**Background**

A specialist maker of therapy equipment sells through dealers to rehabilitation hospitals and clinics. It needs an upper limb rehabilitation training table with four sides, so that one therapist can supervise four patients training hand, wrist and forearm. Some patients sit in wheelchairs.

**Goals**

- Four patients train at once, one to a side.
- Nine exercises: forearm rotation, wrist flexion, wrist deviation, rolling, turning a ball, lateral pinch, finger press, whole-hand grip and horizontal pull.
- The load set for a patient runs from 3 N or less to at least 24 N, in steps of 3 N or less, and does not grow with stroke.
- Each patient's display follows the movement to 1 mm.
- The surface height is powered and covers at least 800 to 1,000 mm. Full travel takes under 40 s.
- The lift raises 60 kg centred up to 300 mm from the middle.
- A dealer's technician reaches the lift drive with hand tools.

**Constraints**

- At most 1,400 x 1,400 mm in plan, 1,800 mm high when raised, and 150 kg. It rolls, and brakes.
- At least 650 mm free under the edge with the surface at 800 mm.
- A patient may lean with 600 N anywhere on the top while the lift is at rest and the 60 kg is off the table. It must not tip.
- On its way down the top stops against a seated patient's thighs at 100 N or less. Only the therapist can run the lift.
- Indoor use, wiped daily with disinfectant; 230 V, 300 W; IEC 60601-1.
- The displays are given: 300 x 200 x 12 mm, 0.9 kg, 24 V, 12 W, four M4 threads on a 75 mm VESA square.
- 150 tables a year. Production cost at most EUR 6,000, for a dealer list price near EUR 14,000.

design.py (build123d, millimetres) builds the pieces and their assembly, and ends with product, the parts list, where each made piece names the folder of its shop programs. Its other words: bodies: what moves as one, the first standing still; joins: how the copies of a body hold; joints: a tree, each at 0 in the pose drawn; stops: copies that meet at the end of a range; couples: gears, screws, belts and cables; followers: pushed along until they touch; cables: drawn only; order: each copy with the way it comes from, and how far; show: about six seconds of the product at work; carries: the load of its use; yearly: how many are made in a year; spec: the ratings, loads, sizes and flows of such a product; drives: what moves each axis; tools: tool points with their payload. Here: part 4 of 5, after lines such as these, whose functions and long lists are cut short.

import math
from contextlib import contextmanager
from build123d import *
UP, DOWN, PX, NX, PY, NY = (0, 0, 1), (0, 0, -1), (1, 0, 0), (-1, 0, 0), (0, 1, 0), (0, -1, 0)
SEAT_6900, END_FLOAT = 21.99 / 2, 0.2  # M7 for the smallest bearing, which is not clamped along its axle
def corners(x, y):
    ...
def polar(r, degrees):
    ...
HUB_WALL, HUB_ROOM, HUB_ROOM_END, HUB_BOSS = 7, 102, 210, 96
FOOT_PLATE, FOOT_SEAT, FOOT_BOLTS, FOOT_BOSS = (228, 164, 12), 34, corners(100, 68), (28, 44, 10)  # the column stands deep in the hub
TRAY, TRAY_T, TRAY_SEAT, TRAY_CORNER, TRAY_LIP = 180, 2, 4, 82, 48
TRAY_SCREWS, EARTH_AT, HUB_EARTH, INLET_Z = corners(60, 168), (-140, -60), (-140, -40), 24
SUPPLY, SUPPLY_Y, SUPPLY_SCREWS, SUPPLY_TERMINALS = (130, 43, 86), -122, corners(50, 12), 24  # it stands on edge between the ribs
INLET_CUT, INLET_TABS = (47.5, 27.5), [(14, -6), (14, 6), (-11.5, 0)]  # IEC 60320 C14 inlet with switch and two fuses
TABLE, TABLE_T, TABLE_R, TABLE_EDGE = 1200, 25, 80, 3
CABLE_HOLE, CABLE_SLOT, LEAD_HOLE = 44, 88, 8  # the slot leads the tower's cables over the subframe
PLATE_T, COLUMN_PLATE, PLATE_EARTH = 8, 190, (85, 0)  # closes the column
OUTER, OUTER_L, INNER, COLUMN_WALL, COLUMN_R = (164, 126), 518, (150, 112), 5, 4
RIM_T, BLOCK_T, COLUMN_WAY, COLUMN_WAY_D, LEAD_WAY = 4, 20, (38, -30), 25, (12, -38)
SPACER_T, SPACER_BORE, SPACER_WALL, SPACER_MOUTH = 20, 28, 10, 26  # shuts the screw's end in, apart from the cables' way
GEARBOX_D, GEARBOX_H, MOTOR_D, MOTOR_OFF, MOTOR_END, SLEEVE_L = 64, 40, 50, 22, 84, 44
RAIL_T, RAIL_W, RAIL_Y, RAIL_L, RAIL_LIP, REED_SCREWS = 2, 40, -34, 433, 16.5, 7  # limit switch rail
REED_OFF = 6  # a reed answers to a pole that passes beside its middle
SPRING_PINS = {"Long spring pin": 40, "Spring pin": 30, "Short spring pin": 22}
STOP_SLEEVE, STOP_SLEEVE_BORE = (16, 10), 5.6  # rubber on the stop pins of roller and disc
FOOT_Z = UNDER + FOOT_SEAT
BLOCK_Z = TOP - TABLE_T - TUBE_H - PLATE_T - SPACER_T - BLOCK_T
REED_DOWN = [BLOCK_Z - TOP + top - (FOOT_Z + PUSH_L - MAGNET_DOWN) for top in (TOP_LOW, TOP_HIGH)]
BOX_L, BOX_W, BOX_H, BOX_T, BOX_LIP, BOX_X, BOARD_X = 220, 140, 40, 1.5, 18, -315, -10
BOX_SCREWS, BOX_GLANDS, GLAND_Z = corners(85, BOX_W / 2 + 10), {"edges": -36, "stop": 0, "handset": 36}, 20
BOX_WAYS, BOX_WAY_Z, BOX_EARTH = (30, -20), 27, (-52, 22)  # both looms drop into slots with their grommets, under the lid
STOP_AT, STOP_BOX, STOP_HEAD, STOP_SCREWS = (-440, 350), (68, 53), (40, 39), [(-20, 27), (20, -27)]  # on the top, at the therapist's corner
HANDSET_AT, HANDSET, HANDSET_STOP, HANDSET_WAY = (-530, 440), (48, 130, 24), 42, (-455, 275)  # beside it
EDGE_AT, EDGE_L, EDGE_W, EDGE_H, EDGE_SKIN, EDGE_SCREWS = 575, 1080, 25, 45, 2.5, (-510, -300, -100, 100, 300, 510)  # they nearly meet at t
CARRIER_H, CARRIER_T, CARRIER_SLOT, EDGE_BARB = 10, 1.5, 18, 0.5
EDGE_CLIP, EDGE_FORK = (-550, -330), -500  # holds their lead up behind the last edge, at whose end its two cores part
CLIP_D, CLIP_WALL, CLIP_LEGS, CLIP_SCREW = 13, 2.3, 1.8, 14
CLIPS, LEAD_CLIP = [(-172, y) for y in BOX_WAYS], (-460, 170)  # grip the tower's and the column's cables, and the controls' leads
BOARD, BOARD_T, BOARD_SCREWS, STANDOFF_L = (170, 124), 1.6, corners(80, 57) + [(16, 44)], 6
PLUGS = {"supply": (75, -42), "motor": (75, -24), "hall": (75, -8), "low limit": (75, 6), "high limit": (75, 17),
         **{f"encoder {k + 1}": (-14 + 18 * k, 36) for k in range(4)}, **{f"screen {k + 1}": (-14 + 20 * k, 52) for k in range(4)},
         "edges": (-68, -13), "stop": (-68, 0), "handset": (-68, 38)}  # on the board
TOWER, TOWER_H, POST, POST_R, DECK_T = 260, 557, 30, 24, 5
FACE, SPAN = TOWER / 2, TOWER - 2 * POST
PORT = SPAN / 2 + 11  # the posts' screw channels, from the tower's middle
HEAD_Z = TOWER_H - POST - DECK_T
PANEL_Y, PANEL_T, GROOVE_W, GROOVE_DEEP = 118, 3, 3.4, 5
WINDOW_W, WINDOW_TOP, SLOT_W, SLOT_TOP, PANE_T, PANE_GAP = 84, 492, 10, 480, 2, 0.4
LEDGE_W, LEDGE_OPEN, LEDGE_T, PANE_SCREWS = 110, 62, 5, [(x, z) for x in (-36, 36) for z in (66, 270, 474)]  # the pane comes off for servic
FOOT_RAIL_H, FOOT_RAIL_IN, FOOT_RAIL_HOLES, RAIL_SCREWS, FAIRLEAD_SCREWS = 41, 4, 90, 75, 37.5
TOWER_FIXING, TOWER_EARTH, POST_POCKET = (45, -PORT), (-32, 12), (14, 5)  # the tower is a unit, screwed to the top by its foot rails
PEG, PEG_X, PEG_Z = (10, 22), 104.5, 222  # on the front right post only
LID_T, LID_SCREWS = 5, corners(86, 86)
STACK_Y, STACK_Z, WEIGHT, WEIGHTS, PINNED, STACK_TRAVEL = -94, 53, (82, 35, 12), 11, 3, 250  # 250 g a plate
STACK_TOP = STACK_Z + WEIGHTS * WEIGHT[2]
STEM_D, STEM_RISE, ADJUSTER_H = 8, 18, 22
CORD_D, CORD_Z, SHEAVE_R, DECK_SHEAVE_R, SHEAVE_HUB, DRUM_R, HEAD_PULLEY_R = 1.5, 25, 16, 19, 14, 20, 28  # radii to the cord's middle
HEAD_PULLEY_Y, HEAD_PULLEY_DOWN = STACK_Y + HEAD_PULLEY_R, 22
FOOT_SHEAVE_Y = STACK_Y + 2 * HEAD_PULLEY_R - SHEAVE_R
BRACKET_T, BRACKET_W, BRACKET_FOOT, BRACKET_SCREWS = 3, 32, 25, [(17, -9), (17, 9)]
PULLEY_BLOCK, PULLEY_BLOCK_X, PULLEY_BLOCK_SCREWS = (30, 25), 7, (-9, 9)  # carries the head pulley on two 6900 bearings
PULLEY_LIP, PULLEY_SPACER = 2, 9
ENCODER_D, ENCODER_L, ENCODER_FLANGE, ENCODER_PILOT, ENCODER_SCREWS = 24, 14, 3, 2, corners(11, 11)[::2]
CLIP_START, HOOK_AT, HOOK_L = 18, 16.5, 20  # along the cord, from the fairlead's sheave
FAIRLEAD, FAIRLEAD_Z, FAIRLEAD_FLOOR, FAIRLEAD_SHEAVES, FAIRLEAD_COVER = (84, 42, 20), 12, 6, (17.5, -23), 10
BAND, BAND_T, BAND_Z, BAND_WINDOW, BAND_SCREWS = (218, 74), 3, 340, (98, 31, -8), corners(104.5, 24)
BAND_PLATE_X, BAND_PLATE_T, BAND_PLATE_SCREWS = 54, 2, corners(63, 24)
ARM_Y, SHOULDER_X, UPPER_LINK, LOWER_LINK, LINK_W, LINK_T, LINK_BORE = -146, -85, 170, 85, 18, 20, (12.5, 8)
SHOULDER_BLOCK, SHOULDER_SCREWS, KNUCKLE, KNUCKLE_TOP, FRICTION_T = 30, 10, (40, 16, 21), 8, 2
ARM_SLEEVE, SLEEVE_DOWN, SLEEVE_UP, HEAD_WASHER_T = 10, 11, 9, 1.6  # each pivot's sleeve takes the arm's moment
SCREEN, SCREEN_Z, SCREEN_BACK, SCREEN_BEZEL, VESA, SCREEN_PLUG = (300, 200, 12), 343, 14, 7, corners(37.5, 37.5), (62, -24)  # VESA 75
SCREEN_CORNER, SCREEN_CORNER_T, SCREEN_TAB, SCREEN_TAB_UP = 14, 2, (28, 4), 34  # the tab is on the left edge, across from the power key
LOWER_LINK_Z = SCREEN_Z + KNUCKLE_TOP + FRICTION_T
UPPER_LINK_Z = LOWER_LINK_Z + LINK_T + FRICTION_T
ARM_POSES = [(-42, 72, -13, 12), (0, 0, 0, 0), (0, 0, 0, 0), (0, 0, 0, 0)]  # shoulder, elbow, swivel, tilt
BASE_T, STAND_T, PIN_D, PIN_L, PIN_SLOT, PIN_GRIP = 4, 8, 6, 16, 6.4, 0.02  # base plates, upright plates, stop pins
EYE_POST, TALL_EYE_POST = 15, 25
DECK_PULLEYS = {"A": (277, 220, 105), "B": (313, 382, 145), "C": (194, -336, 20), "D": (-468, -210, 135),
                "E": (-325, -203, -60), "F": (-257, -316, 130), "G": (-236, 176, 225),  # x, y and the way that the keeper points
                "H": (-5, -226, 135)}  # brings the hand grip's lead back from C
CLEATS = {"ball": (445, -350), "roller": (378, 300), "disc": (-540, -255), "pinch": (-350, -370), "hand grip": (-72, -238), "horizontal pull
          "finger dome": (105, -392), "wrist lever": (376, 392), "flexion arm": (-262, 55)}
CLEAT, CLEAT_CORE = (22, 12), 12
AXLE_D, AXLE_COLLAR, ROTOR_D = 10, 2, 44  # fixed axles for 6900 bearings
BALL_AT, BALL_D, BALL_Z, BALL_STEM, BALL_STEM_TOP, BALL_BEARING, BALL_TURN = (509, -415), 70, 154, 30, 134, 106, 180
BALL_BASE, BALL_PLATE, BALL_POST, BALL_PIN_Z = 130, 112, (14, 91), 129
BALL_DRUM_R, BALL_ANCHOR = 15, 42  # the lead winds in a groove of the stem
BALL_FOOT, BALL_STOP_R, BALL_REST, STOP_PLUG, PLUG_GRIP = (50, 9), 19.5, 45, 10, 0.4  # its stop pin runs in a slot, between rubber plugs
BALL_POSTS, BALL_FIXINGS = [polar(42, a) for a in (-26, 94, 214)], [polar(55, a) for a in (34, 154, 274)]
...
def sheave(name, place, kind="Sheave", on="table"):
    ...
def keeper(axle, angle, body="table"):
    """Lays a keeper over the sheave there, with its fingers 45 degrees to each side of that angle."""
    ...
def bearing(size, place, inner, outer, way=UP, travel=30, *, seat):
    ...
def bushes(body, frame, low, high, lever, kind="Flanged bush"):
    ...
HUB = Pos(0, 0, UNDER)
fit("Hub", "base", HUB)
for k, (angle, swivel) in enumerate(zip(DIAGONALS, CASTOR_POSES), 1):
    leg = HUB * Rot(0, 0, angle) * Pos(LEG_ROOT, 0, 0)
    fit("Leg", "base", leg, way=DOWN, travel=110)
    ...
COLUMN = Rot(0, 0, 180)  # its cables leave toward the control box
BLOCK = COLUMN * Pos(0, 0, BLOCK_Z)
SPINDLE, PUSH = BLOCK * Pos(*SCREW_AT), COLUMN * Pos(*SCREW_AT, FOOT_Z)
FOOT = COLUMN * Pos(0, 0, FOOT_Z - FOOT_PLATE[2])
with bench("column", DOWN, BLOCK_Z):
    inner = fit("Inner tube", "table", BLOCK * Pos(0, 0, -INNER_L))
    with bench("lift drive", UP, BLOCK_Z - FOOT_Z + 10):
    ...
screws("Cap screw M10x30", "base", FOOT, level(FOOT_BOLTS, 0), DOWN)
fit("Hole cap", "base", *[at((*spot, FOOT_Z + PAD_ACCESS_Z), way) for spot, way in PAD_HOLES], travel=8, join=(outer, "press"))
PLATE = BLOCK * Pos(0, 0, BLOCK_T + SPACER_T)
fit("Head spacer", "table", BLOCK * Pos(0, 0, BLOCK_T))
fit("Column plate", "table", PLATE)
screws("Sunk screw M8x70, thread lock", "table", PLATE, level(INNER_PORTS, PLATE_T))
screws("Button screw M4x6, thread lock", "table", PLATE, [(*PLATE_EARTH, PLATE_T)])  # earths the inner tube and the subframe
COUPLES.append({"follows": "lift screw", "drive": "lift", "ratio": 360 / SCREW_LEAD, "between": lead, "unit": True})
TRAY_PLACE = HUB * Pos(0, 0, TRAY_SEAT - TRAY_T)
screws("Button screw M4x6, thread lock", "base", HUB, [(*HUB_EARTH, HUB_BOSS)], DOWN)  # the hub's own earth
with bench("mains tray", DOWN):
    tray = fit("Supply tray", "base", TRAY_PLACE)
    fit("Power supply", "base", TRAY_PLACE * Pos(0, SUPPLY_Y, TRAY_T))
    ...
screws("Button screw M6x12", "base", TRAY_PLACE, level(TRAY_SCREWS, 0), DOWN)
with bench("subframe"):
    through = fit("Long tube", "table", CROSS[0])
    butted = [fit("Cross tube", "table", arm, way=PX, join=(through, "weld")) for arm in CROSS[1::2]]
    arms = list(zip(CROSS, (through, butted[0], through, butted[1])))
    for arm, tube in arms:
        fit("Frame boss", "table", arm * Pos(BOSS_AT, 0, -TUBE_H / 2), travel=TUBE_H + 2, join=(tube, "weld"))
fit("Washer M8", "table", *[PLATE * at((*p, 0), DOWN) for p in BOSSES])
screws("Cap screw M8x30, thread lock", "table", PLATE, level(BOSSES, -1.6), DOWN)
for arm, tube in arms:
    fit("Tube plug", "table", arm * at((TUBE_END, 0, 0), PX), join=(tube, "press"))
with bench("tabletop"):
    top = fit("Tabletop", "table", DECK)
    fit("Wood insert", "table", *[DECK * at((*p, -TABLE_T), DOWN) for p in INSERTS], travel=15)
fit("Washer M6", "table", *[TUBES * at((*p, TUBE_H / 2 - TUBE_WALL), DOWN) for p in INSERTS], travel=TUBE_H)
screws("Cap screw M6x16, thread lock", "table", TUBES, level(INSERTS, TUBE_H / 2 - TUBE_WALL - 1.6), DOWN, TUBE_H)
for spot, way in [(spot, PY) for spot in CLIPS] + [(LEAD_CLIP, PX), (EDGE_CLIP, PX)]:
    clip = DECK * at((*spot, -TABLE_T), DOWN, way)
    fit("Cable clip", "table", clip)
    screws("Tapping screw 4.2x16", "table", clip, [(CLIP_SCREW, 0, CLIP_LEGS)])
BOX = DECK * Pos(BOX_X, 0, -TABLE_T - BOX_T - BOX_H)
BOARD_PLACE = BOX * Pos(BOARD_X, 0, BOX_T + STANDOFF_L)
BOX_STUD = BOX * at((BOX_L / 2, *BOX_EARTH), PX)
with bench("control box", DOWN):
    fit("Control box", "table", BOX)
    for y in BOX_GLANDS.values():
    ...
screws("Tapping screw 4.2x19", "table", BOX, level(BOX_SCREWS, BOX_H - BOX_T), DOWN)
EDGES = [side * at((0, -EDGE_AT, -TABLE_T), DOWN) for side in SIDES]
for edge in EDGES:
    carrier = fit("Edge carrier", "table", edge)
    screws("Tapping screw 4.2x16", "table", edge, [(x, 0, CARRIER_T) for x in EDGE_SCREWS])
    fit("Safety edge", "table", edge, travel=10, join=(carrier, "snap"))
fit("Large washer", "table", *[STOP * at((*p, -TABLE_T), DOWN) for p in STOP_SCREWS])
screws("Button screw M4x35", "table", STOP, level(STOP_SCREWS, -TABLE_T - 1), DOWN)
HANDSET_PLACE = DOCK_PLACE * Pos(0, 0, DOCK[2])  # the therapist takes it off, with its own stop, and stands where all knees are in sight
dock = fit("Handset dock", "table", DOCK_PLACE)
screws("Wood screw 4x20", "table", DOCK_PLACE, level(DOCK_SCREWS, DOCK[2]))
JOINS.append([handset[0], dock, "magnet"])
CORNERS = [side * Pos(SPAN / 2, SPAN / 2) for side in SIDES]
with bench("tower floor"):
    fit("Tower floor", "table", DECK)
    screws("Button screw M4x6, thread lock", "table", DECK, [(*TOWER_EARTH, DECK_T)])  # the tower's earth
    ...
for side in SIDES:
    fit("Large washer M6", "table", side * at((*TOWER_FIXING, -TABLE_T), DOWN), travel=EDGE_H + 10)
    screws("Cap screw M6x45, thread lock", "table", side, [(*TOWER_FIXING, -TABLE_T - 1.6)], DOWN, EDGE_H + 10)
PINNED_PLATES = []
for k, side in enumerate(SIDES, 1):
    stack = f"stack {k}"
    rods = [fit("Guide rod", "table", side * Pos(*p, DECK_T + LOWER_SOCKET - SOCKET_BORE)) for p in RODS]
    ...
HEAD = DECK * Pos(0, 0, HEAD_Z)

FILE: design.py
with bench("tower head", UP, 120):
    fit("Tower head", "table", HEAD)
    for k, side in enumerate(SIDES, 1):
        head, pulley = side * Pos(0, 0, HEAD_Z), f"head pulley {k}"
        fit("Top rail", "table", head * at((0, -SPAN / 2, DECK_T), NX, NY), way=PY)
        screws("Button screw M4x12, thread lock", "table", head, [(x, -PORT, 0) for x in (-RAIL_SCREWS, RAIL_SCREWS)], DOWN)
        axle = head * at((0, HEAD_PULLEY_Y, -HEAD_PULLEY_DOWN), PX, PY)
        back = axle * Pos(0, 0, PULLEY_BLOCK_X + PULLEY_BLOCK[1])
        with bench(f"encoder {k}", DOWN):
            block = fit("Pulley block", "table", axle * Pos(0, 0, PULLEY_BLOCK_X))
            bearing(6900, axle * Pos(0, 0, PULLEY_BLOCK_X + PULLEY_LIP), pulley, "table", seat=block)
            fit("Pulley spacer", "table", axle * Pos(0, 0, PULLEY_BLOCK_X + PULLEY_LIP + 6))
            bearing(6900, back * Pos(0, 0, -6 - ENCODER_PILOT), pulley, "table", seat=block)
            fit("Head pulley", pulley, axle, way=DOWN)
            fit("Encoder magnet", pulley, axle * Pos(0, 0, PULLEY_END))
            fit("Encoder", "table", back)
            screws("Button screw M3x8", "table", back, level(ENCODER_SCREWS, ENCODER_FLANGE))
        screws("Button screw M4x12, thread lock", "table", head, level(PULLEY_BLOCK_AT, DECK_T))
        joint(pulley, "hinge", "table", axle, DOWN)
        COUPLES.append({"follows": pulley, "drive": f"stack {k}", "ratio": round(math.degrees(1 / HEAD_PULLEY_R), 4), "cable": True})
    fit("Upper socket", "table", *[HEAD * at((*p, 0), DOWN) for p in around(RODS)])
    screws("Button screw M5x12", "table", HEAD, level(around(RODS), DECK_T))  # tightened last, with each top weight raised, which sets the rods parallel
    fit("Lid standoff", "table", *[HEAD * Pos(*p, DECK_T) for p in LID_SCREWS])
    screws("Button screw M4x12, thread lock", "table", HEAD, level(LID_SCREWS, 0), DOWN)
for k, corner in enumerate(CORNERS, 1):
    screw = screws("Cap screw M6x20", "table", corner, [(CHANNEL, CHANNEL, HEAD_Z + DECK_T)])
    with bench(f"corner cap {k}", UP, 35):
        cap = fit("Corner cap", "table", corner * Pos(0, 0, HEAD_Z + DECK_T))
        magnet = fit("Cap magnet", "table", corner * Pos(CHANNEL, CHANNEL, HEAD_Z + DECK_T + 6), way=DOWN, join=(cap, "glue"))
    JOINS.append([magnet, screw, "magnet"])
fit("Lid", "table", DECK * Pos(0, 0, TOWER_H - LID_T))
screws("Sunk screw M4x12", "table", DECK, level(LID_SCREWS, TOWER_H))
fit("Peg", "table", DECK * at((PEG_X, -FACE, PEG_Z), NY))
for k, (side, pinned) in enumerate(zip(SIDES, PINNED_PLATES), 1):  # until its pane is on, a hand reaches rods, cord and adjuster through each window
    pane, stack = side * at((0, -PANEL_Y, 0), NY, PX), f"stack {k}"
    fit("Slotted pane", "table", pane)
    screws("Button screw M3x6, black", "table", pane, level(PANE_SCREWS, PANE_T))
    pin, magnet = unit(side * at((0, STACK_Y - WEIGHT[1] / 2, STACK_TOP - (PINNED - 0.5) * WEIGHT[2]), NY), ("Selector pin", stack), ("Selector magnet", stack), travel=55)
    JOINS.extend([[magnet, pin, "glue"], [magnet, pinned, "magnet"]])

# ---------------------------------------------------------------- screens: each pivot's screw squeezes a nylon washer
# Each range ends where the arm or its screen meets a neighbour. An arm that lies folded is drawn out first.
ARM_RANGES = [{"shoulder": (-122, 31), "elbow": (-47, 145), "swivel": (-95, 17), "tilt": (-17, 8)},
              *[{"shoulder": (end, 0), "elbow": (0, 85), "swivel": (-52, 2.5), "tilt": (-5, 20)} for end in (-147, -127.5, -127.5)]]
DRAWN_OUT = {"shoulder": -15, "elbow": 30}
ARMS = []


def pivot_seat(body, frame, z):
    """The sleeve and the friction washer, on the piece that ends at z."""
    fit("Arm sleeve", body, frame * Pos(0, 0, z - SLEEVE_DOWN), travel=SLEEVE_DOWN + 2)
    return fit("Friction washer M10", body, frame * Pos(0, 0, z), travel=SLEEVE_UP + 4)


def pivot_screw(body, frame, z):
    """Draws down the link that lies at z."""
    floor = z + LINK_T - LINK_BORE[1]
    fit("Friction washer M6", body, frame * Pos(0, 0, floor), travel=LINK_BORE[1] + 2)
    screws("Cap screw M6x35, thread lock", body, frame, [(0, 0, floor + HEAD_WASHER_T)])


for k, (side, pose) in enumerate(zip(SIDES, ARM_POSES), 1):
    band = side * at((0, -FACE, BAND_Z), NY, PX)
    shoulder = side * Pos(SHOULDER_X, ARM_Y) * Rot(0, 0, pose[0])
    elbow = shoulder * Pos(UPPER_LINK, 0) * Rot(0, 0, pose[1])
    swivel = elbow * Pos(-LOWER_LINK, 0) * Rot(0, 0, pose[2])
    tilt = swivel * Pos(0, 0, SCREEN_Z) * Rot(pose[3], 0, 0)
    back = tilt * at((0, -SCREEN_BACK, 0), NY, PX)
    names = {part: f"screen {k} {part}" for part in ("shoulder", "elbow", "swivel", "tilt")}
    ARMS.append((names, shoulder, elbow, back))
    with bench(f"band {k}", way_of(band, UP)):
        fit("Band", "table", band)
        fit("Band plate", "table", *[band * Pos(0, 0, BAND_T) * Rot(0, 0, a) for a in (0, 180)])
        screws("Sunk screw M3x6, thread lock", "table", band, level(BAND_PLATE_SCREWS, BAND_T + BAND_PLATE_T))
        block = fit("Shoulder block", "table", side * Pos(SHOULDER_X, ARM_Y, LOWER_LINK_Z), way=NY)
        screws("Button screw M4x16, thread lock", "table", band, level(BLOCK_SCREWS, 0), DOWN)
    screws("Button screw M4x12, thread lock", "table", band, level(BAND_SCREWS, BAND_T + BAND_PLATE_T))
    seat = pivot_seat("table", side * Pos(SHOULDER_X, ARM_Y), UPPER_LINK_Z - FRICTION_T)
    with bench(f"screen {k}", UP, TOWER_H - SCREEN_Z + SCREEN[1] / 2):
        case, *trim = [note(piece, names["tilt"], back) for piece in ("Screen", "Screen glass")]
        trim += [note("Screen corner", names["tilt"], back * Pos(*p) * Rot(0, 0, 90 * n)) for n, p in enumerate(corners(SCREEN[0] / 2, SCREEN[1] / 2))]
        trim += [note("Screen tab", names["tilt"], back * Pos(-SCREEN[0] / 2, SCREEN_TAB_UP) * Rot(0, 0, 90))]
        step([case, *trim], way_of(back, UP), 30)
        JOINS.extend([case, part, "glue"] for part in trim)
        cheek = fit("Screen bracket", names["tilt"], back * at((0, 0, 0), DOWN, PX))
        screws("Button screw M4x8", names["tilt"], back, level(VESA, -SCREEN_BRACKET_T), DOWN)
        knuckle = fit("Knuckle", names["swivel"], swivel * Pos(0, 0, SCREEN_Z), way=PY)
        for way in (NX, PX):
            end = swivel * Pos(0, 0, SCREEN_Z) * at(Vector(way) * KNUCKLE[0] / 2, way)
            rub = fit("Friction washer M5", names["swivel"], end, way=PX)
            fit("Friction washer M5", names["swivel"], end * Pos(0, 0, 1 + SCREEN_BRACKET_T))
            screws("Button screw M5x12, thread lock", names["swivel"], end, [(0, 0, 2 + SCREEN_BRACKET_T)])
        holds = {"tilt": [rub, cheek]}
        holds["swivel"] = [pivot_seat(names["swivel"], swivel, LOWER_LINK_Z - FRICTION_T), fit("Lower link", names["elbow"], elbow * Pos(0, 0, LOWER_LINK_Z), travel=SLEEVE_UP)]
        pivot_screw(names["swivel"], swivel, LOWER_LINK_Z)
        holds["elbow"] = [pivot_seat(names["elbow"], elbow, UPPER_LINK_Z - FRICTION_T), fit("Upper link", names["shoulder"], shoulder * Pos(0, 0, UPPER_LINK_Z), travel=SLEEVE_UP)]
        pivot_screw(names["elbow"], elbow, UPPER_LINK_Z)
    holds["shoulder"] = [seat, holds["elbow"][1]]
    pivot_screw("table", shoulder, UPPER_LINK_Z)
    on = "table"
    for part, frame, axis in (("shoulder", shoulder, UP), ("elbow", elbow, UP), ("swivel", swivel, UP), ("tilt", tilt, PX)):
        first = {} if any(pose) else {"after": {names[other]: angle for other, angle in DRAWN_OUT.items() if other != part}}
        joint(names[part], "hinge", on, frame * Pos(0, 0, 0 if part == "tilt" else LOWER_LINK_Z), axis, ARM_RANGES[k - 1][part], holds_by=holds[part], **first)
        on = names[part]


# ---------------------------------------------------------------- deck pulleys and cleats
for letter, (x, y, angle) in DECK_PULLEYS.items():
    post, high = DECK * Pos(x, y) * Rot(0, 0, angle), CORD_Z + KEPT
    fit("Deck post", "table", post)
    sheave(f"deck pulley {letter}", post * Pos(0, 0, CORD_Z), "Deck sheave")
    fit("Keeper", "table", post * at((0, 0, high), DOWN, PX), way=DOWN)
    screws("Cap screw M5x65, thread lock", "table", post, [(0, 0, high)])
    fit("Large washer", "table", post * at((0, 0, -TABLE_T), DOWN))
    fit("Dome nut M5", "table", post * at((0, 0, -TABLE_T - 1), DOWN))  # over the patient's knees
fit("Cleat", "table", *[DECK * Pos(*spot) for spot in CLEATS.values()])
screws("Wood screw 4x30", "table", DECK, level(CLEATS.values(), CLEAT[1]))


# ---------------------------------------------------------------- stations
@contextmanager
def station(name, base, frame, fixings):
    """A station is built on its base plate on the bench, and then screwed to the top."""
    with bench(name, UP, 12):
        yield fit(base, "table", frame)
    for spot in fixings:
        screws("Wood screw 4x20", "table", frame, [(*spot, BASE_T)])


def keep_on(frame, z, m, washer=None):
    fit(washer or f"Washer M{m}", "table", frame * Pos(0, 0, z), travel=40)
    screws(f"Button screw M{m}x{2 * m - 2}, thread lock", "table", frame, [(0, 0, z + {5: 1, 6: 1.6}[m])])


def eye_post(place, piece, high):
    fit(piece, "table", place * Pos(0, 0, BASE_T))
    screws("Sunk screw M4x10, thread lock", "table", place, [(0, 0, 0)], DOWN)
    fit("Cord eye", "table", place * Pos(0, 0, BASE_T + high))


def cross_pin(body, place, room, shaft):
    """The longest spring pin that lies within that room, along x through the shaft."""
    name, length = next((name, length) for name, length in SPRING_PINS.items() if length <= room)
    fit(name, body, place * at((-length / 2, 0, 0), PX), way=DOWN, travel=50, join=(shaft, "press"))


def anchor(body, place):
    """The screw under which a lead is tied, in its drum's groove."""
    fit("Small washer", body, place)
    screws("Button screw M3x4", body, place, [(0, 0, 0.5)])


BALL = DECK * Pos(*BALL_AT)
with station("ball grip", "Ball base", BALL, BALL_FIXINGS) as base:
    plugs = [fit("Stop plug", "table", BALL * Pos(*spot), travel=8, join=(base, "press")) for spot in BALL_PLUGS]
    fit("Ball axle", "table", BALL * Pos(0, 0, BASE_T))
    screws("Sunk screw M5x12, thread lock", "table", BALL, [(0, 0, 0)], DOWN)
    with bench("ball stem", UP, 130):
        stem = fit("Ball stem", "ball", BALL * Pos(0, 0, BALL_STEM_Z))
        bearing(6900, BALL * Pos(0, 0, BALL_STEM_Z), "table", "ball", DOWN, seat=stem)
        fit("Axle spacer", "table", BALL * Pos(0, 0, BALL_STEM_Z + 6), travel=BALL_STEM_TOP)
        bearing(6900, BALL * Pos(0, 0, BALL_BEARING), "table", "ball", UP, 35, seat=stem)
        pin = fit("Short stop pin", "ball", BALL * Pos(*polar(BALL_STOP_R, BALL_REST), 0.5), way=DOWN, join=(stem, "press"))
        anchor("ball", BALL * Rot(0, 0, BALL_ANCHOR) * at((BALL_DRUM_R - 1, 0, CORD_Z), PX))
    keep_on(BALL, BALL_BEARING + 6 + END_FLOAT, 6)
    fit("Ball post", "table", *[BALL * Pos(*p, BASE_T) for p in BALL_POSTS])
    screws("Sunk screw M4x12", "table", BALL, level(BALL_POSTS, 0), DOWN)
    fit("Ball plate", "table", BALL * Pos(0, 0, BASE_T + BALL_POST[1]), travel=50)
    screws("Sunk screw M4x12", "table", BALL, level(BALL_POSTS, 2 * BASE_T + BALL_POST[1]))
fit("Ball", "ball", BALL * Pos(0, 0, BALL_Z))
cross_pin("ball", BALL * Pos(0, 0, BALL_PIN_Z), BALL_STEM + 10, stem)
# Its lead is laid on either way round, from either stop, for a turn to the left or to the right. One way is listed
joint("ball", "hinge", "table", BALL * Pos(0, 0, BALL_BEARING), UP, (0, BALL_TURN), holds_by="hand")
stops("ball", (0, BALL_TURN), (pin, plugs[0]), (pin, plugs[1]))

ROLLER = DECK * Pos(*ROLLER_AT)
ROLLER_AXIS = ROLLER * at((0, 0, ROLLER_Z), PY, DOWN)
with station("stepped roller", "Roller base", ROLLER, ROLLER_FIXINGS):
    with bench("roller"):
        start = ROLLER_AXIS * Pos(0, 0, -ROLLER_SPAN / 2 - UPRIGHT_T - ROLLER_ENDS[0])
        shaft = fit("Roller shaft", "roller", start)
        for (d, _), z, flat in zip(ROLLER_STEPS, GRIP_STARTS, FLATS[1:]):
            fit(f"Grip {d}", "roller", start * Pos(0, 0, z), travel=SHAFT_L + 10 - z)
            cross_pin("roller", start * Pos(0, 0, flat), d, shaft)
        for way, x, piece, z in zip((NY, PY), (PX, NX), ("Roller upright", "Drum upright"), END_PINS):
            upright = ROLLER * at((0, way[1] * ROLLER_SPAN / 2, ROLLER_Z), way, x)
            with bench(piece.lower(), way):
                seat = fit(piece, "table", upright)
                bearing(6902, upright * Pos(0, 0, UPRIGHT_T - ROLLER_SEAT[1]), "roller", "table", seat=seat)
                sleeves = []
                for spot in [polar(UPRIGHT_PIN_R, a) for a in UPRIGHT_PINS if way == PY]:
                    pin = fit("Long stop pin", "table", upright * Pos(*spot), join=(seat, "press"))
                    sleeves.append(fit("Stop sleeve", "table", upright * Pos(*spot, UPRIGHT_T), join=(pin, "press")))
            end = upright * Pos(0, 0, UPRIGHT_T + END_FLOAT) * Rot(0, 0, -90)
            if way == NY:
                fit("Roller knob", "roller", end)
            else:
                DOG = upright * Pos(0, 0, UPRIGHT_T + (DRUM_HUB - DOG_T) / 2) * Rot(0, 0, DOG_AT)
                dog = fit("Roller dog", "roller dog", DOG)
                with bench("roller drum", way):
                    drum = fit("Roller drum", "roller", end)
                    pin = fit("Stop pin", "roller", end * Pos(*DOG_PIN, DRUM_HUB - PIN_L / 2), way=DOWN, join=(drum, "press"))
                    anchor("roller", end * at((0, DRUM_R - 1, DRUM_GROOVE), PY))
            cross_pin("roller", end * Pos(0, 0, z), ROLLER_DRUM[0], shaft)
    screws("Sunk screw M5x12, thread lock", "table", ROLLER, level(UPRIGHT_FEET, 0), DOWN)
# The lead is laid on the drum either way round, for flexion or extension. One way is listed
joint("roller", "hinge", "table", ROLLER_AXIS, DOWN, (0, ROLLER_TURN), holds_by="hand")
joint("roller dog", "hinge", "table", DOG * Pos(0, 0, DOG_T / 2), DOWN, (0, DOG_TURN))
FOLLOWERS.append({"joint": "roller dog", "between": [dog, pin], "pushed": True})
stops("roller", (0, ROLLER_TURN), (dog, sleeves[1]), (dog, sleeves[0]))
stops("roller dog", (0, DOG_TURN), (dog, sleeves[1]), (dog, sleeves[0]))
COUPLES.append({"follows": "stack 2", "drive": "roller", "ratio": round(math.radians(DRUM_R), 4), "cable": True})

DISC = DECK * Pos(*DISC_AT)
DISC_AXIS = DISC * at((0, 0, DISC_Z), NX, NY)
with station("disc rotator", "Disc base", DISC, DISC_FIXINGS):
    stand = fit("Disc stand", "table", DISC * at((0, 0, DISC_Z), PX, PY), way=PY)
    screws("Sunk screw M5x16, thread lock", "table", DISC, level(DISC_FEET, 0), DOWN)
    fit("Disc axle", "table", DISC_AXIS, join=(stand, "press"))
    keep_on(DISC_AXIS * at((0, 0, 0), DOWN), DISC_STAND_T, 5, "Large washer")
    with bench("disc hub", NX):
        hub = fit("Disc hub", "disc", DISC_AXIS * Pos(0, 0, AXLE_COLLAR))
        bearing(6901, DISC_AXIS * Pos(0, 0, AXLE_COLLAR), "table", "disc", DOWN, seat=hub)
        bearing(6001, DISC_AXIS * Pos(0, 0, AXLE_COLLAR + DISC_HUB_L - DISC_SEATS[1][1]), "table", "disc", seat=hub)
        anchor("disc", DISC_AXIS * at((0, DRUM_R - 1, AXLE_COLLAR + DISC_GROOVE), PY))
        lobe = DISC_AXIS * Pos(*DISC_PIN, AXLE_COLLAR)
        pin = fit("Disc stop pin", "disc", lobe * Pos(0, 0, DISC_LOBE[1] - DISC_PIN_L), way=DOWN, join=(hub, "press"))
        sleeve = fit("Stop sleeve", "disc", lobe * Pos(0, 0, -STOP_SLEEVE[1]), way=DOWN, join=(pin, "press"))
    keep_on(DISC_AXIS, DISC_AXLE_END, 5, "Large washer")
    axle = DISC * at((-DISC_SPACER - SHEAVE_HUB / 2, *DISC_SHEAVE), NX)
    fit("Short sheave spacer", "table", DISC * at((0, *DISC_SHEAVE), NX))
    sheave("disc sheave", axle)
    keeper(axle, 60)
    screws("Button screw M5x35, thread lock", "table", axle, [(0, 0, KEPT)])
    fit("Disc", "disc", DISC_AXIS * Pos(0, 0, AXLE_COLLAR + DISC_HUB_L))
    fit("Disc grip", "disc", DISC_AXIS * Pos(0, 0, AXLE_COLLAR + DISC_HUB_L + DISC_T))
    screws("Cap screw M3x16, thread lock", "disc", DISC_AXIS, level(DISC_SCREWS, AXLE_COLLAR + DISC_HUB_L + DISC_T + 4))
DISC_TURN = 360 - 2 * DISC_STOP  # its lead is laid on either way, for either hand; one way is listed
joint("disc", "hinge", "table", DISC_AXIS, UP, (0, DISC_TURN), holds_by="hand")
stops("disc", (0, DISC_TURN), (sleeve, stand))
COUPLES.append({"follows": "stack 4", "drive": "disc", "ratio": round(math.radians(DRUM_R), 4), "cable": True})

PINCH = DECK * Pos(*PINCH_AT)
PINCH_TOP = PINCH * Pos(0, 0, PINCH_Z)
PINCH_LEVER = PINCH_TOP * Pos(*PINCH_PIVOT, 1)
joint("pinch", "hinge", "table", PINCH_LEVER, UP, (0, PINCH_TURN), holds_by="hand")
with station("lateral pinch", "Pinch base", PINCH, PINCH_FIXINGS):
    eye_post(PINCH * Pos(*PINCH_ANCHOR) * Rot(0, 0, 70), "Eye post", EYE_POST)
    fit("Pinch post", "table", PINCH * Pos(0, 0, BASE_T))
    screws("Sunk screw M4x12", "table", PINCH, level(POST_SCREWS, 0), DOWN)
    with bench("pinch head"):
        plate = fit("Pinch plate", "table", PINCH_TOP * Pos(0, 0, -STAND_T))
        fit("Pinch pivot", "table", PINCH_TOP * Pos(*PINCH_PIVOT), way=DOWN, join=(plate, "press"))
        head = fit("Pinch head", "table", PINCH_TOP * Pos(PINCH_FIXED, PINCH_ROOT))
        screws("Sunk screw M4x16", "table", PINCH_TOP, [(PINCH_FIXED, PINCH_ROOT + y, -STAND_T) for y in PINCH_HEAD_SCREWS], DOWN)
    screws("Sunk screw M4x16", "table", PINCH_TOP, level(POST_SCREWS, 0))
    fit("Pinch rod", "table", PINCH_TOP * at((PINCH_FIXED, PINCH_ROOT, PINCH_ROD_Z), NY), join=(head, "glue"))  # retaining compound
    with bench("pinch lever"):
        lever = fit("Pinch lever", "pinch", PINCH_LEVER)
        bushes("pinch", PINCH_LEVER, 0, LEVER_T, lever)
        pin = fit("Stop pin", "pinch", PINCH_LEVER * Pos(-PINCH_PIN, 0, -4.5), way=DOWN, join=(lever, "press"))
        fit("Pinch rod", "pinch", PINCH_LEVER * at((-PINCH_GAP / 2, PINCH_ROOT - PINCH_PIVOT[1], LEVER_T / 2), NY), join=(lever, "glue"))
        axle = PINCH_LEVER * at((*PINCH_SHEAVE, -PINCH_SPACER - SHEAVE_HUB / 2), DOWN)
        fit("Sheave spacer", "pinch", PINCH_LEVER * at((*PINCH_SHEAVE, 0), DOWN))
        sheave("pinch sheave", axle, on="pinch")
        keeper(axle, 115, "pinch")
        screws("Cap screw M5x40, thread lock", "pinch", axle, [(0, 0, KEPT)])
    keep_on(PINCH_LEVER, LEVER_T + 1.2, 5)
stops("pinch", (0, PINCH_TURN), (pin, plate))
PINCH_ENDS = DECK_PULLEYS["F"][:2], point(PINCH, PINCH_ANCHOR)[:2]
PINCH_OPEN, PINCH_SHUT = (point(PINCH_LEVER * Rot(0, 0, a), PINCH_SHEAVE)[:2] for a in (0, PINCH_TURN))
PINCH_DRAW = sum(math.dist(PINCH_SHUT, end) - math.dist(PINCH_OPEN, end) for end in PINCH_ENDS)
COUPLES.append({"follows": "stack 1", "drive": "pinch", "ratio": round(PINCH_DRAW / PINCH_TURN, 4), "cable": True})

GRIP, PULL = DECK * Pos(*GRIP_AT), DECK * Pos(*PULL_AT) * Rot(0, 0, 180)
for name, frame, y in (("hand grip", GRIP, SLIDER_Y), ("horizontal pull", PULL, SLIDER_STOPS[1])):
    with station(name, "Frame base", frame, FRAME_FIXINGS):
        with bench(f"{name} frame"):
            post = fit("Frame post", "table", frame * Pos(0, 0, BASE_T))
            fit("Frame grip", "table", frame * Pos(0, 0, FRAME_GRIP_Z), travel=150, join=(post, "glue"))
            rods = [fit("Frame rod", "table", frame * at((0, -FRAME_POST[0] / 2, z), PY)) for z in FRAME_RODS]
            front = [fit("Stop ring", "table", frame * at((0, (FRAME_POST[0] + RING_T) / 2, z), PY), travel=FRAME_SPAN + 5, join=(guide, "press")) for z, guide in zip(FRAME_RODS, rods)]
            with bench(f"{name} slider", way_of(frame, PY), FRAME_SPAN):
                slider = fit("Slider", name, frame * Pos(0, y, SLIDER_Z))
                bush = fit("Slider bush", name, *[frame * at((0, y + SLIDER_BOSS[0] / 2, z), PY) for z in FRAME_RODS], join=(slider, "press"))
                for z, way in zip(FRAME_RODS, (DOWN, UP)):
                    screws("Set screw M4x10", name, frame, [(0, y, z + way[2] * (BUSH_GROOVE[0] / 2 + 10))], way)
                fit("Cord eye", name, frame * at((0, y + SLIDER_D / 2, FRAME_CORD_Z), PY))
            rear = [fit("Stop ring", "table", frame * at((0, FRAME_SPAN - (FRAME_POST[0] + RING_T) / 2, z), PY), join=(guide, "press")) for z, guide in zip(FRAME_RODS, rods)]
            fit("Frame post", "table", frame * Pos(0, FRAME_SPAN, BASE_T), way=PY)
            screws("Set screw M4x4, thread lock", "table", frame, [(-FRAME_POST[0] / 2, v, z) for _, v in FRAME_FEET for z in FRAME_RODS], NX)
        screws("Sunk screw M5x12, thread lock", "table", frame, level(FRAME_FEET, 0), DOWN)
        fit("Sheave stand", "table", frame * at((SHEAVE_HUB / 2, STAND_Y, 0), PX, PY), way=PY)
        screws("Sunk screw M4x12", "table", frame, level(STAND_FEET, 0), DOWN)
        for which, (v, z) in zip(("top", "middle", "low"), STAND_SHEAVES):
            axle = frame * at((0, STAND_Y + v, z), NX)
            sheave(f"{name} {which} sheave", axle)
            if which == "low":
                keeper(axle, 135)
                screws("Button screw M5x25, thread lock", "table", axle, [(0, 0, KEPT)])
            else:  # these two keep the lead between them
                screws("Button screw M5x20, thread lock", "table", axle, [(0, 0, SHEAVE_HUB / 2)])
    span = (y - SLIDER_STOPS[1], y - SLIDER_STOPS[0])
    joint(name, "slide", "table", frame * Pos(0, y, FRAME_CORD_Z), NY, span, holds_by="hand")
    stops(name, span, (bush, rear[0]), (bush, front[0]))
COUPLES.append({"follows": "stack 3", "drive": "horizontal pull", "ratio": 1, "cable": True})


def lever_hub_on(name, piece, lever, gap):
    half = gap / 2 - LEVER_SIDE
    hub = fit(f"{piece} hub", name, lever)
    bushes(name, lever, -half, half, hub)
    return fit("Stop pin", name, lever * Pos(0, -LEVER_PIN, half - 9.5), join=(hub, "press"))


def between_cheeks(piece, pivot, gap):
    """The lever's axle, and a cheek screwed to each of its ends."""
    fit(f"{piece} axle", "table", pivot * Pos(0, 0, -gap / 2), travel=gap + 10)
    fit(f"{piece} cheek", "table", pivot * Pos(0, 0, -gap / 2 - STAND_T), way=DOWN)
    cheek = fit(f"{piece} cheek", "table", pivot * Pos(0, 0, gap / 2))
    for way in (DOWN, UP):
        screws("Button screw M5x16, thread lock", "table", pivot, [(0, 0, way[2] * (gap / 2 + STAND_T))], way)
    return cheek


FINGER = DECK * Pos(*FINGER_AT)
FINGER_PIVOT = FINGER * at((0, 0, FINGER_Z), PX, PY)

with station("finger station", "Finger base", FINGER, FINGER_FIXINGS):
    guide = FINGER * Pos(0, GUIDE_Y, BASE_T)
    fit("Guide bracket", "table", guide)
    screws("Button screw M4x6, thread lock", "table", guide, [(x, 0, BRACKET_T) for x in (-GUIDE_SCREWS, GUIDE_SCREWS)])
    axle = guide * at((0, 0, GUIDE_Z), PX)
    fit("Guide roller", "finger guide", guide * at((BRACKET_T + 0.5 - GUIDE_W / 2, 0, GUIDE_Z), PX), way=PY)
    screws("Cap screw M5x70", "table", axle, [(0, 0, -GUIDE_W / 2)], DOWN)
    fit("Lock nut M5", "table", axle * Pos(0, 0, GUIDE_W / 2))
    joint("finger guide", "hinge", "table", axle)
    arm = FINGER_PIVOT * at((0, LEVER_BAR[0] / 2, 0), PY, PX)
    with bench("finger lever"):
        pin = lever_hub_on("finger dome", "Finger", FINGER_PIVOT, FINGER_GAP)
        tail = FINGER_PIVOT * at((0, LEVER_BAR[0] / 2 - LEVER_BAR[1], FINGER_TAIL), NY)  # its lead runs under the guide roller
        fit("Eye stud", "finger dome", tail)
        fit("Cord eye", "finger dome", tail * Pos(0, 0, EYE_STUD))
        fit("Dome arm", "finger dome", arm)
        screws("Sunk screw M4x8, thread lock", "finger dome", arm, [(0, y, BASE_T) for y in (-FINGER_GAP / 5, FINGER_GAP / 5)])
        fit("Dome", "finger dome", arm * Pos(DOME_AT, 0, BASE_T))
        screws("Sunk screw M4x12", "finger dome", arm, [(DOME_AT + x, 0, 0) for x in DOME_SCREWS], DOWN)
        cheek = between_cheeks("Finger", FINGER_PIVOT, FINGER_GAP)
    screws("Sunk screw M4x12", "table", FINGER, level(cheek_spots(FINGER_GAP, FINGER_FEET), 0), DOWN)
    seat = FINGER * Pos(0, 0, FINGER_Z + FINGER_SEAT)
plate = fit("Finger pad plate", "table", seat)
screws("Sunk screw M4x12", "table", seat, level(cheek_spots(FINGER_GAP, FINGER_SEATS), BASE_T))
fit("Small pad", "table", seat * Pos(0, FINGER_PAD_Y, BASE_T) * Rot(0, 0, 90), join=(plate, "glue"))
joint("finger dome", "hinge", "table", FINGER_PIVOT, DOWN, (0, FINGER_TURN), holds_by="hand")  # its lead holds it up as drawn, on the cleat or on a stack
stops("finger dome", (0, FINGER_TURN), (pin, cheek))

WRIST = DECK * Pos(*WRIST_AT)
WRIST_PIVOT = WRIST * at((0, 0, WRIST_Z), PY, NX)
with station("wrist deviation", "Wrist base", WRIST, WRIST_FIXINGS):
    eye_post(WRIST * Pos(*WRIST_GUIDE) * Rot(0, 0, -45), "Tall eye post", TALL_EYE_POST)
    lever, thick = WRIST_PIVOT * Rot(0, 0, WRIST_POSE), WRIST_ARM[2]
    arm = lever * at((0, LEVER_BAR[0] / 2, 0), PY, PX)
    WRIST_LUG = arm * Pos(0, WRIST_GUIDE[1], -STRUT[1] - BASE_T)
    with bench("wrist lever"):
        pin = lever_hub_on("wrist lever", "Wrist", lever, WRIST_GAP)
        poise = lever * Pos(-LEVER_BAR[0] / 2 - POISE_FLAT, *POISE_AT)
        fit("Counterweight", "wrist lever", poise, way=NX)
        screws("Button screw M4x25, thread lock", "wrist lever", poise, [(POISE_FLAT + LEVER_BAR[0], 0, z) for z in POISE_SCREWS], PX)
        fit("Wrist arm", "wrist lever", arm)
        screws("Sunk screw M4x10, thread lock", "wrist lever", arm, [(0, y, thick) for y in (-WRIST_GAP / 5, WRIST_GAP / 5)])
        fit("Wrist strut", "wrist lever", *[arm * Pos(x, 0, -STRUT[1]) for x in (STRUT_AT, HANDLE_AT)], way=DOWN)
        fit("Cord arm", "wrist lever", arm * Pos(0, 0, -STRUT[1] - BASE_T), way=DOWN)
        screws("Cap screw M6x60, thread lock", "wrist lever", arm, [(x, 0, -STRUT[1] - BASE_T) for x in (STRUT_AT, HANDLE_AT)], DOWN)
        fit("Lock nut M6", "wrist lever", arm * Pos(STRUT_AT, 0, thick))
        fit("Wrist handle", "wrist lever", arm * Pos(HANDLE_AT, 0, thick))
        cheek = between_cheeks("Wrist", WRIST_PIVOT, WRIST_GAP)
        stay = WRIST_PIVOT * Pos(*WRIST_STAY)
        fit("Wrist axle", "table", stay * Pos(0, 0, -WRIST_GAP / 2), way=NX, travel=45)
        for way in (DOWN, UP):
            fit("Large washer", "table", stay * at((0, 0, way[2] * (WRIST_GAP / 2 + STAND_T)), way))
            screws("Button screw M5x16, thread lock", "table", stay, [(0, 0, way[2] * (WRIST_GAP / 2 + STAND_T + 1))], way)
    screws("Sunk screw M4x12", "table", WRIST, [(v, u, 0) for u, v in cheek_spots(WRIST_GAP, WRIST_FEET)], DOWN)
seat = WRIST * Pos(0, 0, WRIST_Z + WRIST_SEAT)
plate = fit("Wrist pad plate", "table", seat)
screws("Sunk screw M4x16", "table", seat, [(v, u, WRIST_PLATE_T) for u, v in cheek_spots(WRIST_GAP, WRIST_SEATS)])
fit("Long pad", "table", seat * Pos(WRIST_PAD_X, 0, WRIST_PLATE_T), join=(plate, "glue"))
joint("wrist lever", "hinge", "table", WRIST_PIVOT, UP, WRIST_RANGE, holds_by="hand")  # its lead, on the cleat, holds it as drawn
stops("wrist lever", WRIST_RANGE, (pin, cheek))

FLEX = DECK * Pos(*FLEX_AT)
with station("wrist flexion", "Flexion base", FLEX, FLEX_FIXINGS) as base:
    fit("Wrist post", "table", *[FLEX * Pos(*p, BASE_T) for p in FLEX_POSTS])
    fit("Flexion pivot", "table", FLEX * Pos(0, 0, BASE_T))
    screws("Sunk screw M5x12, thread lock", "table", FLEX, level(FLEX_POSTS, 0), DOWN)
    screws("Sunk screw M4x12, thread lock", "table", FLEX, level(FLEX_SCREWS, 0), DOWN)
    arm = FLEX * Pos(0, 0, BASE_T + FLEX_FOOT[1] + 1)
    with bench("flexion arm"):
        lever = fit("Flexion arm", "flexion arm", arm)
        bushes("flexion arm", arm, 0, LEVER_T, lever, "Flexion bush")
        pin = fit("Long stop pin", "flexion arm", FLEX * Pos(FLEX_PIN, 0, 0.5), way=DOWN, join=(lever, "press"))
        fit("Handle", "flexion arm", arm * Pos(FLEX_HANDLE, 0, LEVER_T))
        screws("Button screw M6x25, thread lock", "flexion arm", arm, [(FLEX_HANDLE, 0, 0)], DOWN)
        fit("Cord eye", "flexion arm", arm * at((FLEX_ARM, 0, LEVER_T / 2), PX))
    keep_on(arm, LEVER_T + 1.2, 5, "Large washer")
fit("Small pad", "table", FLEX * Pos(FLEX_PAD_X, 0, BASE_T), join=(base, "glue"))
joint("flexion arm", "hinge", "table", arm, UP, (-FLEX_TURN, FLEX_TURN), holds_by="hand")
stops("flexion arm", (-FLEX_TURN, FLEX_TURN), (pin, base))

fit("Cushion", "table", DECK * Pos(*CUSHION_AT), join=(top, "rests"))

# ================================================================ cords and cables
def cable(d, finish, *runs):
    CABLES.append({"d": d, "finish": finish, "through": [spot for run in runs for spot in run]})


def via(body, frame, *spots):
    """Spots of a cable's way, each (point, direction) in that frame."""
    return [[body, point(frame, p), way_of(frame, tuple(Vector(way).normalized()))] for p, way in spots]


def reeve(frame, *wheels):
    """A taut cord in the frame's XY plane, round wheels (x, y, r) that lie to its left, or to its right where r is negative."""
    headings = [math.degrees(math.atan2(b[1] - a[1], b[0] - a[0]) - math.asin((b[2] - a[2]) / math.dist(a[:2], b[:2]))) for a, b in zip(wheels, wheels[1:])]
    spots = []
    for (x, y, r), start, end in zip(wheels, headings[:1] + headings, headings + headings[-1:]):
        wrap = math.copysign((end - start) * math.copysign(1, r) % 360, r) if r else 0
        steps = math.ceil(abs(wrap) / 90.5)
        for heading in [start + wrap * k / max(steps, 1) for k in range(steps + 1)]:
            u, v = polar(1, heading)
            spots.append(((x + r * v, y - r * u, 0), (u, v, 0)))
    return via("table", frame, *spots)


def from_stack(k):
    """Up from the stack, over the encoder's pulley, and down and out under the foot sheave."""
    run = reeve(SIDES[k - 1] * at((0, 0, 0), PX, PY), (STACK_Y, STACK_TOP + STEM_RISE + ADJUSTER_H, 0), (HEAD_PULLEY_Y, HEAD_Z - HEAD_PULLEY_DOWN, -HEAD_PULLEY_R),
                (FOOT_SHEAVE_Y, CORD_Z + SHEAVE_R, -SHEAVE_R), (-FACE, CORD_Z, 0))
    run[0][0], run[2][0] = f"stack {k}", f"head pulley {k}"
    return run


def over_deck(k, hand, pulleys, end, last=()):
    """From the fairlead of that side, turning left (1) or right (-1), round deck pulleys (letter, hand) and the last wheels toward the end."""
    mouth, wheel = (point(SIDES[k - 1], (x, y - FACE, 0))[:2] for x, y in ((0, 0), (hand * FAIRLEAD_SHEAVES[0], FAIRLEAD_SHEAVES[1])))
    wheels = [(*DECK_PULLEYS[letter][:2], side * DECK_SHEAVE_R) for letter, side in pulleys]
    return reeve(DECK * Pos(0, 0, CORD_Z), (*mouth, 0), (*wheel, hand * SHEAVE_R), *wheels, *last, (*end[:2], 0))[1:-1]


def hook_up(k, deck, *station_runs):
    """The cord of that stack, and a lead hooked to it on the straight run beyond the fairlead. They are drawn as one line, with the hook at rest"""
    n = next(n for n in range(1, len(deck)) if math.dist(deck[n - 1][1], deck[n][1]) > 2 * SHEAVE_R)
    place = at(*deck[n - 1][1:], UP) * Pos(0, 0, CLIP_START)
    end, hook = fit("Cord end", "table", place), note("Lead hook", "table", place * Pos(0, 0, HOOK_AT))
    ORDER.append({"put": [hook], "in_place": "opened"})
    JOINS.append([hook, end, "linked"])
    cable(CORD_D, CORD, from_stack(k), deck[:n], via("table", place, ((0, 0, 0), UP), ((0, 0, HOOK_AT + HOOK_L), UP)), deck[n:], *station_runs)


def park(station, *runs):
    """A lead that is not in use: from its station round its cleat to its hook. Only the last turns are drawn"""
    (x, y, _), cleat, r = runs[-1][-1][1], CLEATS[station], (CLEAT_CORE + CORD_D) / 2 + 0.1
    frame = DECK * Pos(*cleat) * Rot(0, 0, math.degrees(math.atan2(cleat[1] - y, cleat[0] - x)))
    turns = [((*polar(r, 90 * k - 90), CLEAT[1] - 4.7 - 0.4 * k), (*polar(1, 90 * k), 0)) for k in range(9)]
    hook = frame * at((CLEAT[0] / 2 + HOOK_L + 4, -r, 4), NX, UP)
    fit("Lead hook", "table", hook, way=PX, join=(top, "rests"))
    cable(CORD_D, PARKED, *runs, via("table", frame, *turns), via("table", hook, ((0, 0, HOOK_L), DOWN), ((0, 0, 5), DOWN)))


# Each stack's cord is coated steel wire, and ends in a ball with an eye. Each station has a braided lead with a hook.
# All nine leads stay tied on. Four are hooked up; the other five are unwound from their cleats and hooked on in their turn.
# The one encoder of a stack reads how far it is lifted, and the screen is told which exercise is on. No hook ever reaches a sheave:
#   station           stack   by pulleys   draws   free way of the hook
#   pinch             1       F            26      220
#   finger dome       1       C            57      175
#   hand grip         1       C, H         131     175
#   roller            2       A            144     160
#   wrist lever       2       B            49      320
#   ball              2       none         47      400
#   horizontal pull   3       G            131     145
#   disc              4       E, D         90      175
#   flexion arm       4       none         100     no sheave on its way
CORD, PARKED, SHEATH, EARTH = "black plastic", "white plastic", "black rubber", "green plastic"
pinch_run = over_deck(1, -1, [("F", 1)], PINCH_ENDS[1], [(*PINCH_OPEN, SHEAVE_R)])
for spot in pinch_run[-3:]:
    spot[0] = "pinch"
hook_up(1, pinch_run, via("table", PINCH, ((*PINCH_ANCHOR, CORD_Z), pinch_run[-1][2])))
drum = ROLLER * Pos(0, ROLLER_SPAN / 2 + UPRIGHT_T + DRUM_GROOVE, ROLLER_Z)
hook_up(2, over_deck(2, 1, [("A", -1)], point(drum)), via("table", drum, ((0, 0, -DRUM_R), (1, 0.1, 0.1))), via("roller", drum, ((DRUM_R, 0, 0), UP)))
stand = [(STAND_Y + y, z, side * SHEAVE_R) for (y, z), side in zip(STAND_SHEAVES[:0:-1], (-1, 1))]
rear_post = reeve(PULL * at((0, 0, 0), PX, PY), (STAND_Y + 80, CORD_Z, 0), *stand, (FRAME_SPAN - FRAME_POST[0] / 2, FRAME_CORD_Z, 0))
hook_up(3, over_deck(3, 1, [("G", -1)], point(PULL)), rear_post[1:], via("horizontal pull", PULL, ((0, SLIDER_STOPS[1] + SLIDER_D / 2 + 12, FRAME_CORD_Z), NY)))
groove = DISC * at((-DISC_SPACER - SHEAVE_HUB / 2, 0, 0), PX, PY)
hub_run = reeve(groove, (80, CORD_Z, 0), (*DISC_SHEAVE, -SHEAVE_R), (0, DISC_Z, -DRUM_R), (1, DISC_Z + DRUM_R, 0))[1:-1]
hub_run[-1][0] = "disc"
hook_up(4, over_deck(4, 1, [("E", -1), ("D", 1)], point(groove)), hub_run)
over_stand = reeve(GRIP * at((0, 0, 0), PX, PY), (FRAME_SPAN - FRAME_POST[0] / 2, FRAME_CORD_Z, 0), *[(y, z, -r) for y, z, r in stand[::-1]], (STAND_Y + 80, CORD_Z, 0))
park("hand grip", via("hand grip", GRIP, ((0, SLIDER_Y + SLIDER_D / 2 + 12, FRAME_CORD_Z), PY)), over_stand[:-1], via("table", GRIP, ((-2, STAND_Y + 2 * SHEAVE_R + 16, CORD_Z - 2), (-1, 2, -0.4))))
wound = [((*polar(BALL_DRUM_R, BALL_ANCHOR + a), CORD_Z), (*polar(-1, BALL_ANCHOR + a + 90), 0)) for a in (0, -90, -180)]
park("ball", via("ball", BALL, *wound[:2]), via("table", BALL, wound[2]))
under_roller = reeve(FINGER * at((FINGER_TAIL, 0, 0), PX, PY), (0, FINGER_Z - LEVER_BAR[1] - EYE_STUD - 2, 0), (GUIDE_Y, BASE_T + GUIDE_Z, (GUIDE_D + CORD_D) / 2), (GUIDE_Y + 40, BASE_T + 7, 0))
under_roller[0][0] = "finger dome"
park("finger dome", under_roller)
park("wrist lever", via("wrist lever", WRIST_LUG, ((0, 0, BASE_T), DOWN), ((0, 0, -1), DOWN)), via("table", WRIST, ((*WRIST_GUIDE, BASE_T + TALL_EYE_POST + 7), (-1, -2, -0.6))))
park("flexion arm", via("flexion arm", FLEX, ((FLEX_ARM + 12, 0, BASE_T + FLEX_FOOT[1] + 1 + LEVER_T / 2), PX)))

# Mains wiring on the tray; its crimped ring and blade terminals are left out
INLET = TRAY_PLACE * at((-TRAY, 0, INLET_Z), NX)
TERMINALS = TRAY_PLACE * Pos(4 - SUPPLY[0] / 2, SUPPLY_Y, TRAY_T + SUPPLY_TERMINALS)
STUD = TRAY_PLACE * Pos(*EARTH_AT, TRAY_T + 7)
for tab, y, colour in zip(INLET_TABS, (0, 9.5), ("brown plastic", "blue plastic")):
    cable(2.5, colour, via("base", INLET, ((*tab, -32), DOWN)), via("base", TERMINALS, ((y / 2 - 66, 90, 4), NY), ((y / 2 - 60, y + 24, 2), (1, -3, 0)), ((-12, y, 0), PX), ((0, y, 0), PX)))
cable(2.5, EARTH, via("base", INLET, ((*INLET_TABS[2], -32), DOWN)), via("base", STUD, ((3, 35, 4), NY), ((0, 2, 0), NY)))
cable(2.5, EARTH, via("base", STUD, ((0, -2, 0), NY)), via("base", TERMINALS, ((-12, -9.5, 0), PX), ((0, -9.5, 0), PX)))
cable(2.5, EARTH, via("base", STUD, ((0, 0, 2), UP)), via("base", HUB, ((*HUB_EARTH, HUB_BOSS - 3), UP)))

DUCT_Z = -TABLE_T - CLIP_D / 2 - CLIP_WALL  # the cables run under the top, between two arms of the subframe
COIL_AT, COIL_R, COIL_PITCH, COIL_TURNS = (32, -14), 20, 22, 4  # the supply lead is coiled all along; only its end turns are drawn
SUPPLY_LEAD = 6.5  # three cores: 24 V, 0 V and earth


def through_clip(clip, d, angle):
    """At that angle in the clip's bundle."""
    u, v = polar((CLIP_D - d) / 2 - 0.1, angle)
    return via("table", DECK, *[((clip[0] + along, clip[1] + u, DUCT_Z + v), NX) for along in (8, -8)])


def into_plug(plug, clip, d, angle):
    """Through that clip and the grommet behind it, and on to the board."""
    (x, y), (u, v) = PLUGS[plug], polar((CLIP_D - d) / 2 - 0.1, angle)
    grommet = via("table", BOX, *[((BOX_L / 2 + along, clip[1] + u, BOX_WAY_Z + v), NX) for along in (3, -4)])
    return through_clip(clip, d, angle) + grommet + via("table", BOARD_PLACE, ((x + 3, y, BOARD_T + 13), (-1, 0, -1)))


def out_of_column(x, y, plug, d, angle):
    """Up through the head block there, out by the spacer's mouth, and along the duct."""
    u, v = polar(SPACER_T / 2 - d / 2 - 2, angle)
    mouth = [((along, -u, BLOCK_T + SPACER_T / 2 + v), PX) for along in (INNER[0] / 2 - 12, COLUMN_PLATE / 2)]
    return via("table", BLOCK, ((x, y, -2), UP), ((x, y, BLOCK_T - 8), UP), ((x + 8, -16 - u, mouth[0][0][2]), (1, 1.4, 0)), *mouth) + into_plug(plug, CLIPS[1], d, angle)


def over_subframe(y):
    """Along the slot in the top, in that lane, and down out of it."""
    return via("table", DECK, ((-24, y, -TABLE_T / 2), NX), ((-50, y, -TABLE_T / 2), NX), ((-CABLE_SLOT - 20, y, DUCT_Z), NX))


def out_of_tower(y, plug, d, angle):
    return via("table", DECK, ((0, y, 90), DOWN), ((0, y, DECK_T + 4), DOWN)) + over_subframe(y) + into_plug(plug, CLIPS[0], d, angle)


def coil(body, z):
    rise = COIL_PITCH / (2 * math.pi * COIL_R)
    return via(body, COLUMN * Pos(*COIL_AT, z), *[((*polar(COIL_R, 90 * k - 90), COIL_PITCH * k / 4), (*polar(1, 90 * k), rise)) for k in range(4 * COIL_TURNS + 1)])


cable(SUPPLY_LEAD, SHEATH, via("base", TERMINALS, ((SUPPLY[0] - 8, 0, 0), PX), ((SUPPLY[0] + 18, 24, -8), PY)),
      via("base", FOOT * Pos(*COLUMN_WAY), ((-80, 8, -13), PX), ((-20, 0, -13), PX), ((0, 0, 7), UP), ((0, 0, FOOT_PLATE[2] + 24), UP)),
      coil("base", FOOT_Z + 70)[1:], via("base", COLUMN, ((COIL_AT[0] + COIL_R, COIL_AT[1], FOOT_Z + 200), UP)),
      via("table", BLOCK, ((COIL_AT[0] - COIL_R, COIL_AT[1], -235), UP)), coil("table", BLOCK_Z - 110 - COIL_TURNS * COIL_PITCH),
      via("table", BLOCK, ((COIL_AT[0] + COIL_R - 6, COIL_AT[1] - 20, -85), (-0.5, 0, 1)), ((*LEAD_WAY, -26), UP)), out_of_column(*LEAD_WAY, "supply", SUPPLY_LEAD, 180))
# The earth core's two tails, and the bonding leads of the rising half
cable(2.5, EARTH, via("base", STUD, ((2, 0, 0), PX)), via("base", TERMINALS, ((-50, SUPPLY[1] / 2 + 8, -16), PX), ((SUPPLY[0] - 10, SUPPLY[1] / 2 + 8, -16), PX), ((SUPPLY[0] + 15, 30, -8), (1, 0, 0.5))))
cable(2.5, EARTH, via("table", BOARD_PLACE, ((PLUGS["supply"][0] + 6, PLUGS["supply"][1], BOARD_T + 15), (1, -1, 0))), via("table", BOX_STUD, ((0, 0, -13), UP)))
cable(2.5, EARTH, via("table", PLATE, ((*PLATE_EARTH, PLATE_T + 3), (1, 0.5, 0.3))), via("table", BOX_STUD, ((0, 0, 22), DOWN), ((0, 0, 3), DOWN)))
cable(2.5, EARTH, via("table", DECK, ((*TOWER_EARTH, DECK_T + 3), (1, -0.3, 0.5)), ((-12, 9, DECK_T), DOWN)), over_subframe(9), via("table", BOX_STUD, ((0, 0, 24), DOWN), ((0, 0, 3), DOWN)))
for d, x, lane, plug, angle in ((5, 68, -2.5, "motor", 270), (3, 76, 2, "hall", 335)):
    cable(d, SHEATH, via("table", SPINDLE, ((x, MOTOR_OFF - MOTOR_D / 2, -MOTOR_D / 2 - 1), NY)), out_of_column(COLUMN_WAY[0], COLUMN_WAY[1] + lane, plug, d, angle))
for down, x, lane, plug, angle in zip(REED_DOWN, (24, 28), (5.5, 8.5), ("low limit", "high limit"), (30, 80)):
    cable(2.5, SHEATH, via("table", SPINDLE, ((11.5 - REED_OFF, RAIL_Y + 3, -down), PX), ((x, RAIL_Y + 3, 13 - down), UP), ((x, RAIL_Y + 3, -75), UP)), out_of_column(COLUMN_WAY[0], COLUMN_WAY[1] + lane, plug, 2.5, angle))


def out_of_box(plug):
    """From that plug, through its gland."""
    x, y = PLUGS[plug]
    return via("table", BOARD_PLACE, ((x, y, BOARD_T + 9), (-2, 0, 1))) + via("table", BOX, *[((u - BOX_L / 2, BOX_GLANDS[plug], GLAND_Z), NX) for u in (8, -22)])


def up_through_top(plug, lane, spot):
    """From the box, through the clip, and up through the hole at that spot."""
    x, y = LEAD_CLIP
    run = [((x + lane - 4, BOX_GLANDS[plug] + 24, DUCT_Z - 10), PY), *[((x + lane, y + along, DUCT_Z), PY) for along in (-8, 8)], ((spot[0], spot[1] - 18, -TABLE_T - 16), PY)]
    return out_of_box(plug) + via("table", DECK, *run, ((*spot, 2 - TABLE_T), UP), ((*spot, 2), UP))


cable(5.5, SHEATH, up_through_top("handset", 3, HANDSET_WAY), via("table", DECK, ((HANDSET_WAY[0] - 18, HANDSET_WAY[1] + 10, 20), (-2, 1, 0))),
      via("table", HANDSET_PLACE, ((0, -HANDSET[1] / 2, HANDSET[2] / 2), PY)))  # a coiled lead, drawn straight
cable(5, SHEATH, up_through_top("stop", -3, STOP_AT))
# The four safety edges are in series: one core of their lead goes to the start of the first, and the other comes back from the end of the last
starts, ends = ([via("table", edge, ((side * EDGE_L / 2, 0, 2 * CARRIER_H), PX)) for edge in EDGES] for side in (-1, 1))
fork = via("table", DECK, ((EDGE_CLIP[0], EDGE_FORK, DUCT_Z), NY))
cable(3.5, SHEATH, out_of_box("edges"), via("table", DECK, *[((EDGE_CLIP[0], y, DUCT_Z), NY) for y in (BOX_GLANDS["edges"] - 28, EDGE_CLIP[1] + 8, EDGE_CLIP[1] - 8)]), fork)
cable(1.5, SHEATH, fork, starts[0])

for leaves, enters in zip(ends, starts[1:]):  # round the corner, outside the subframe
    cable(3.5, SHEATH, leaves, enters)
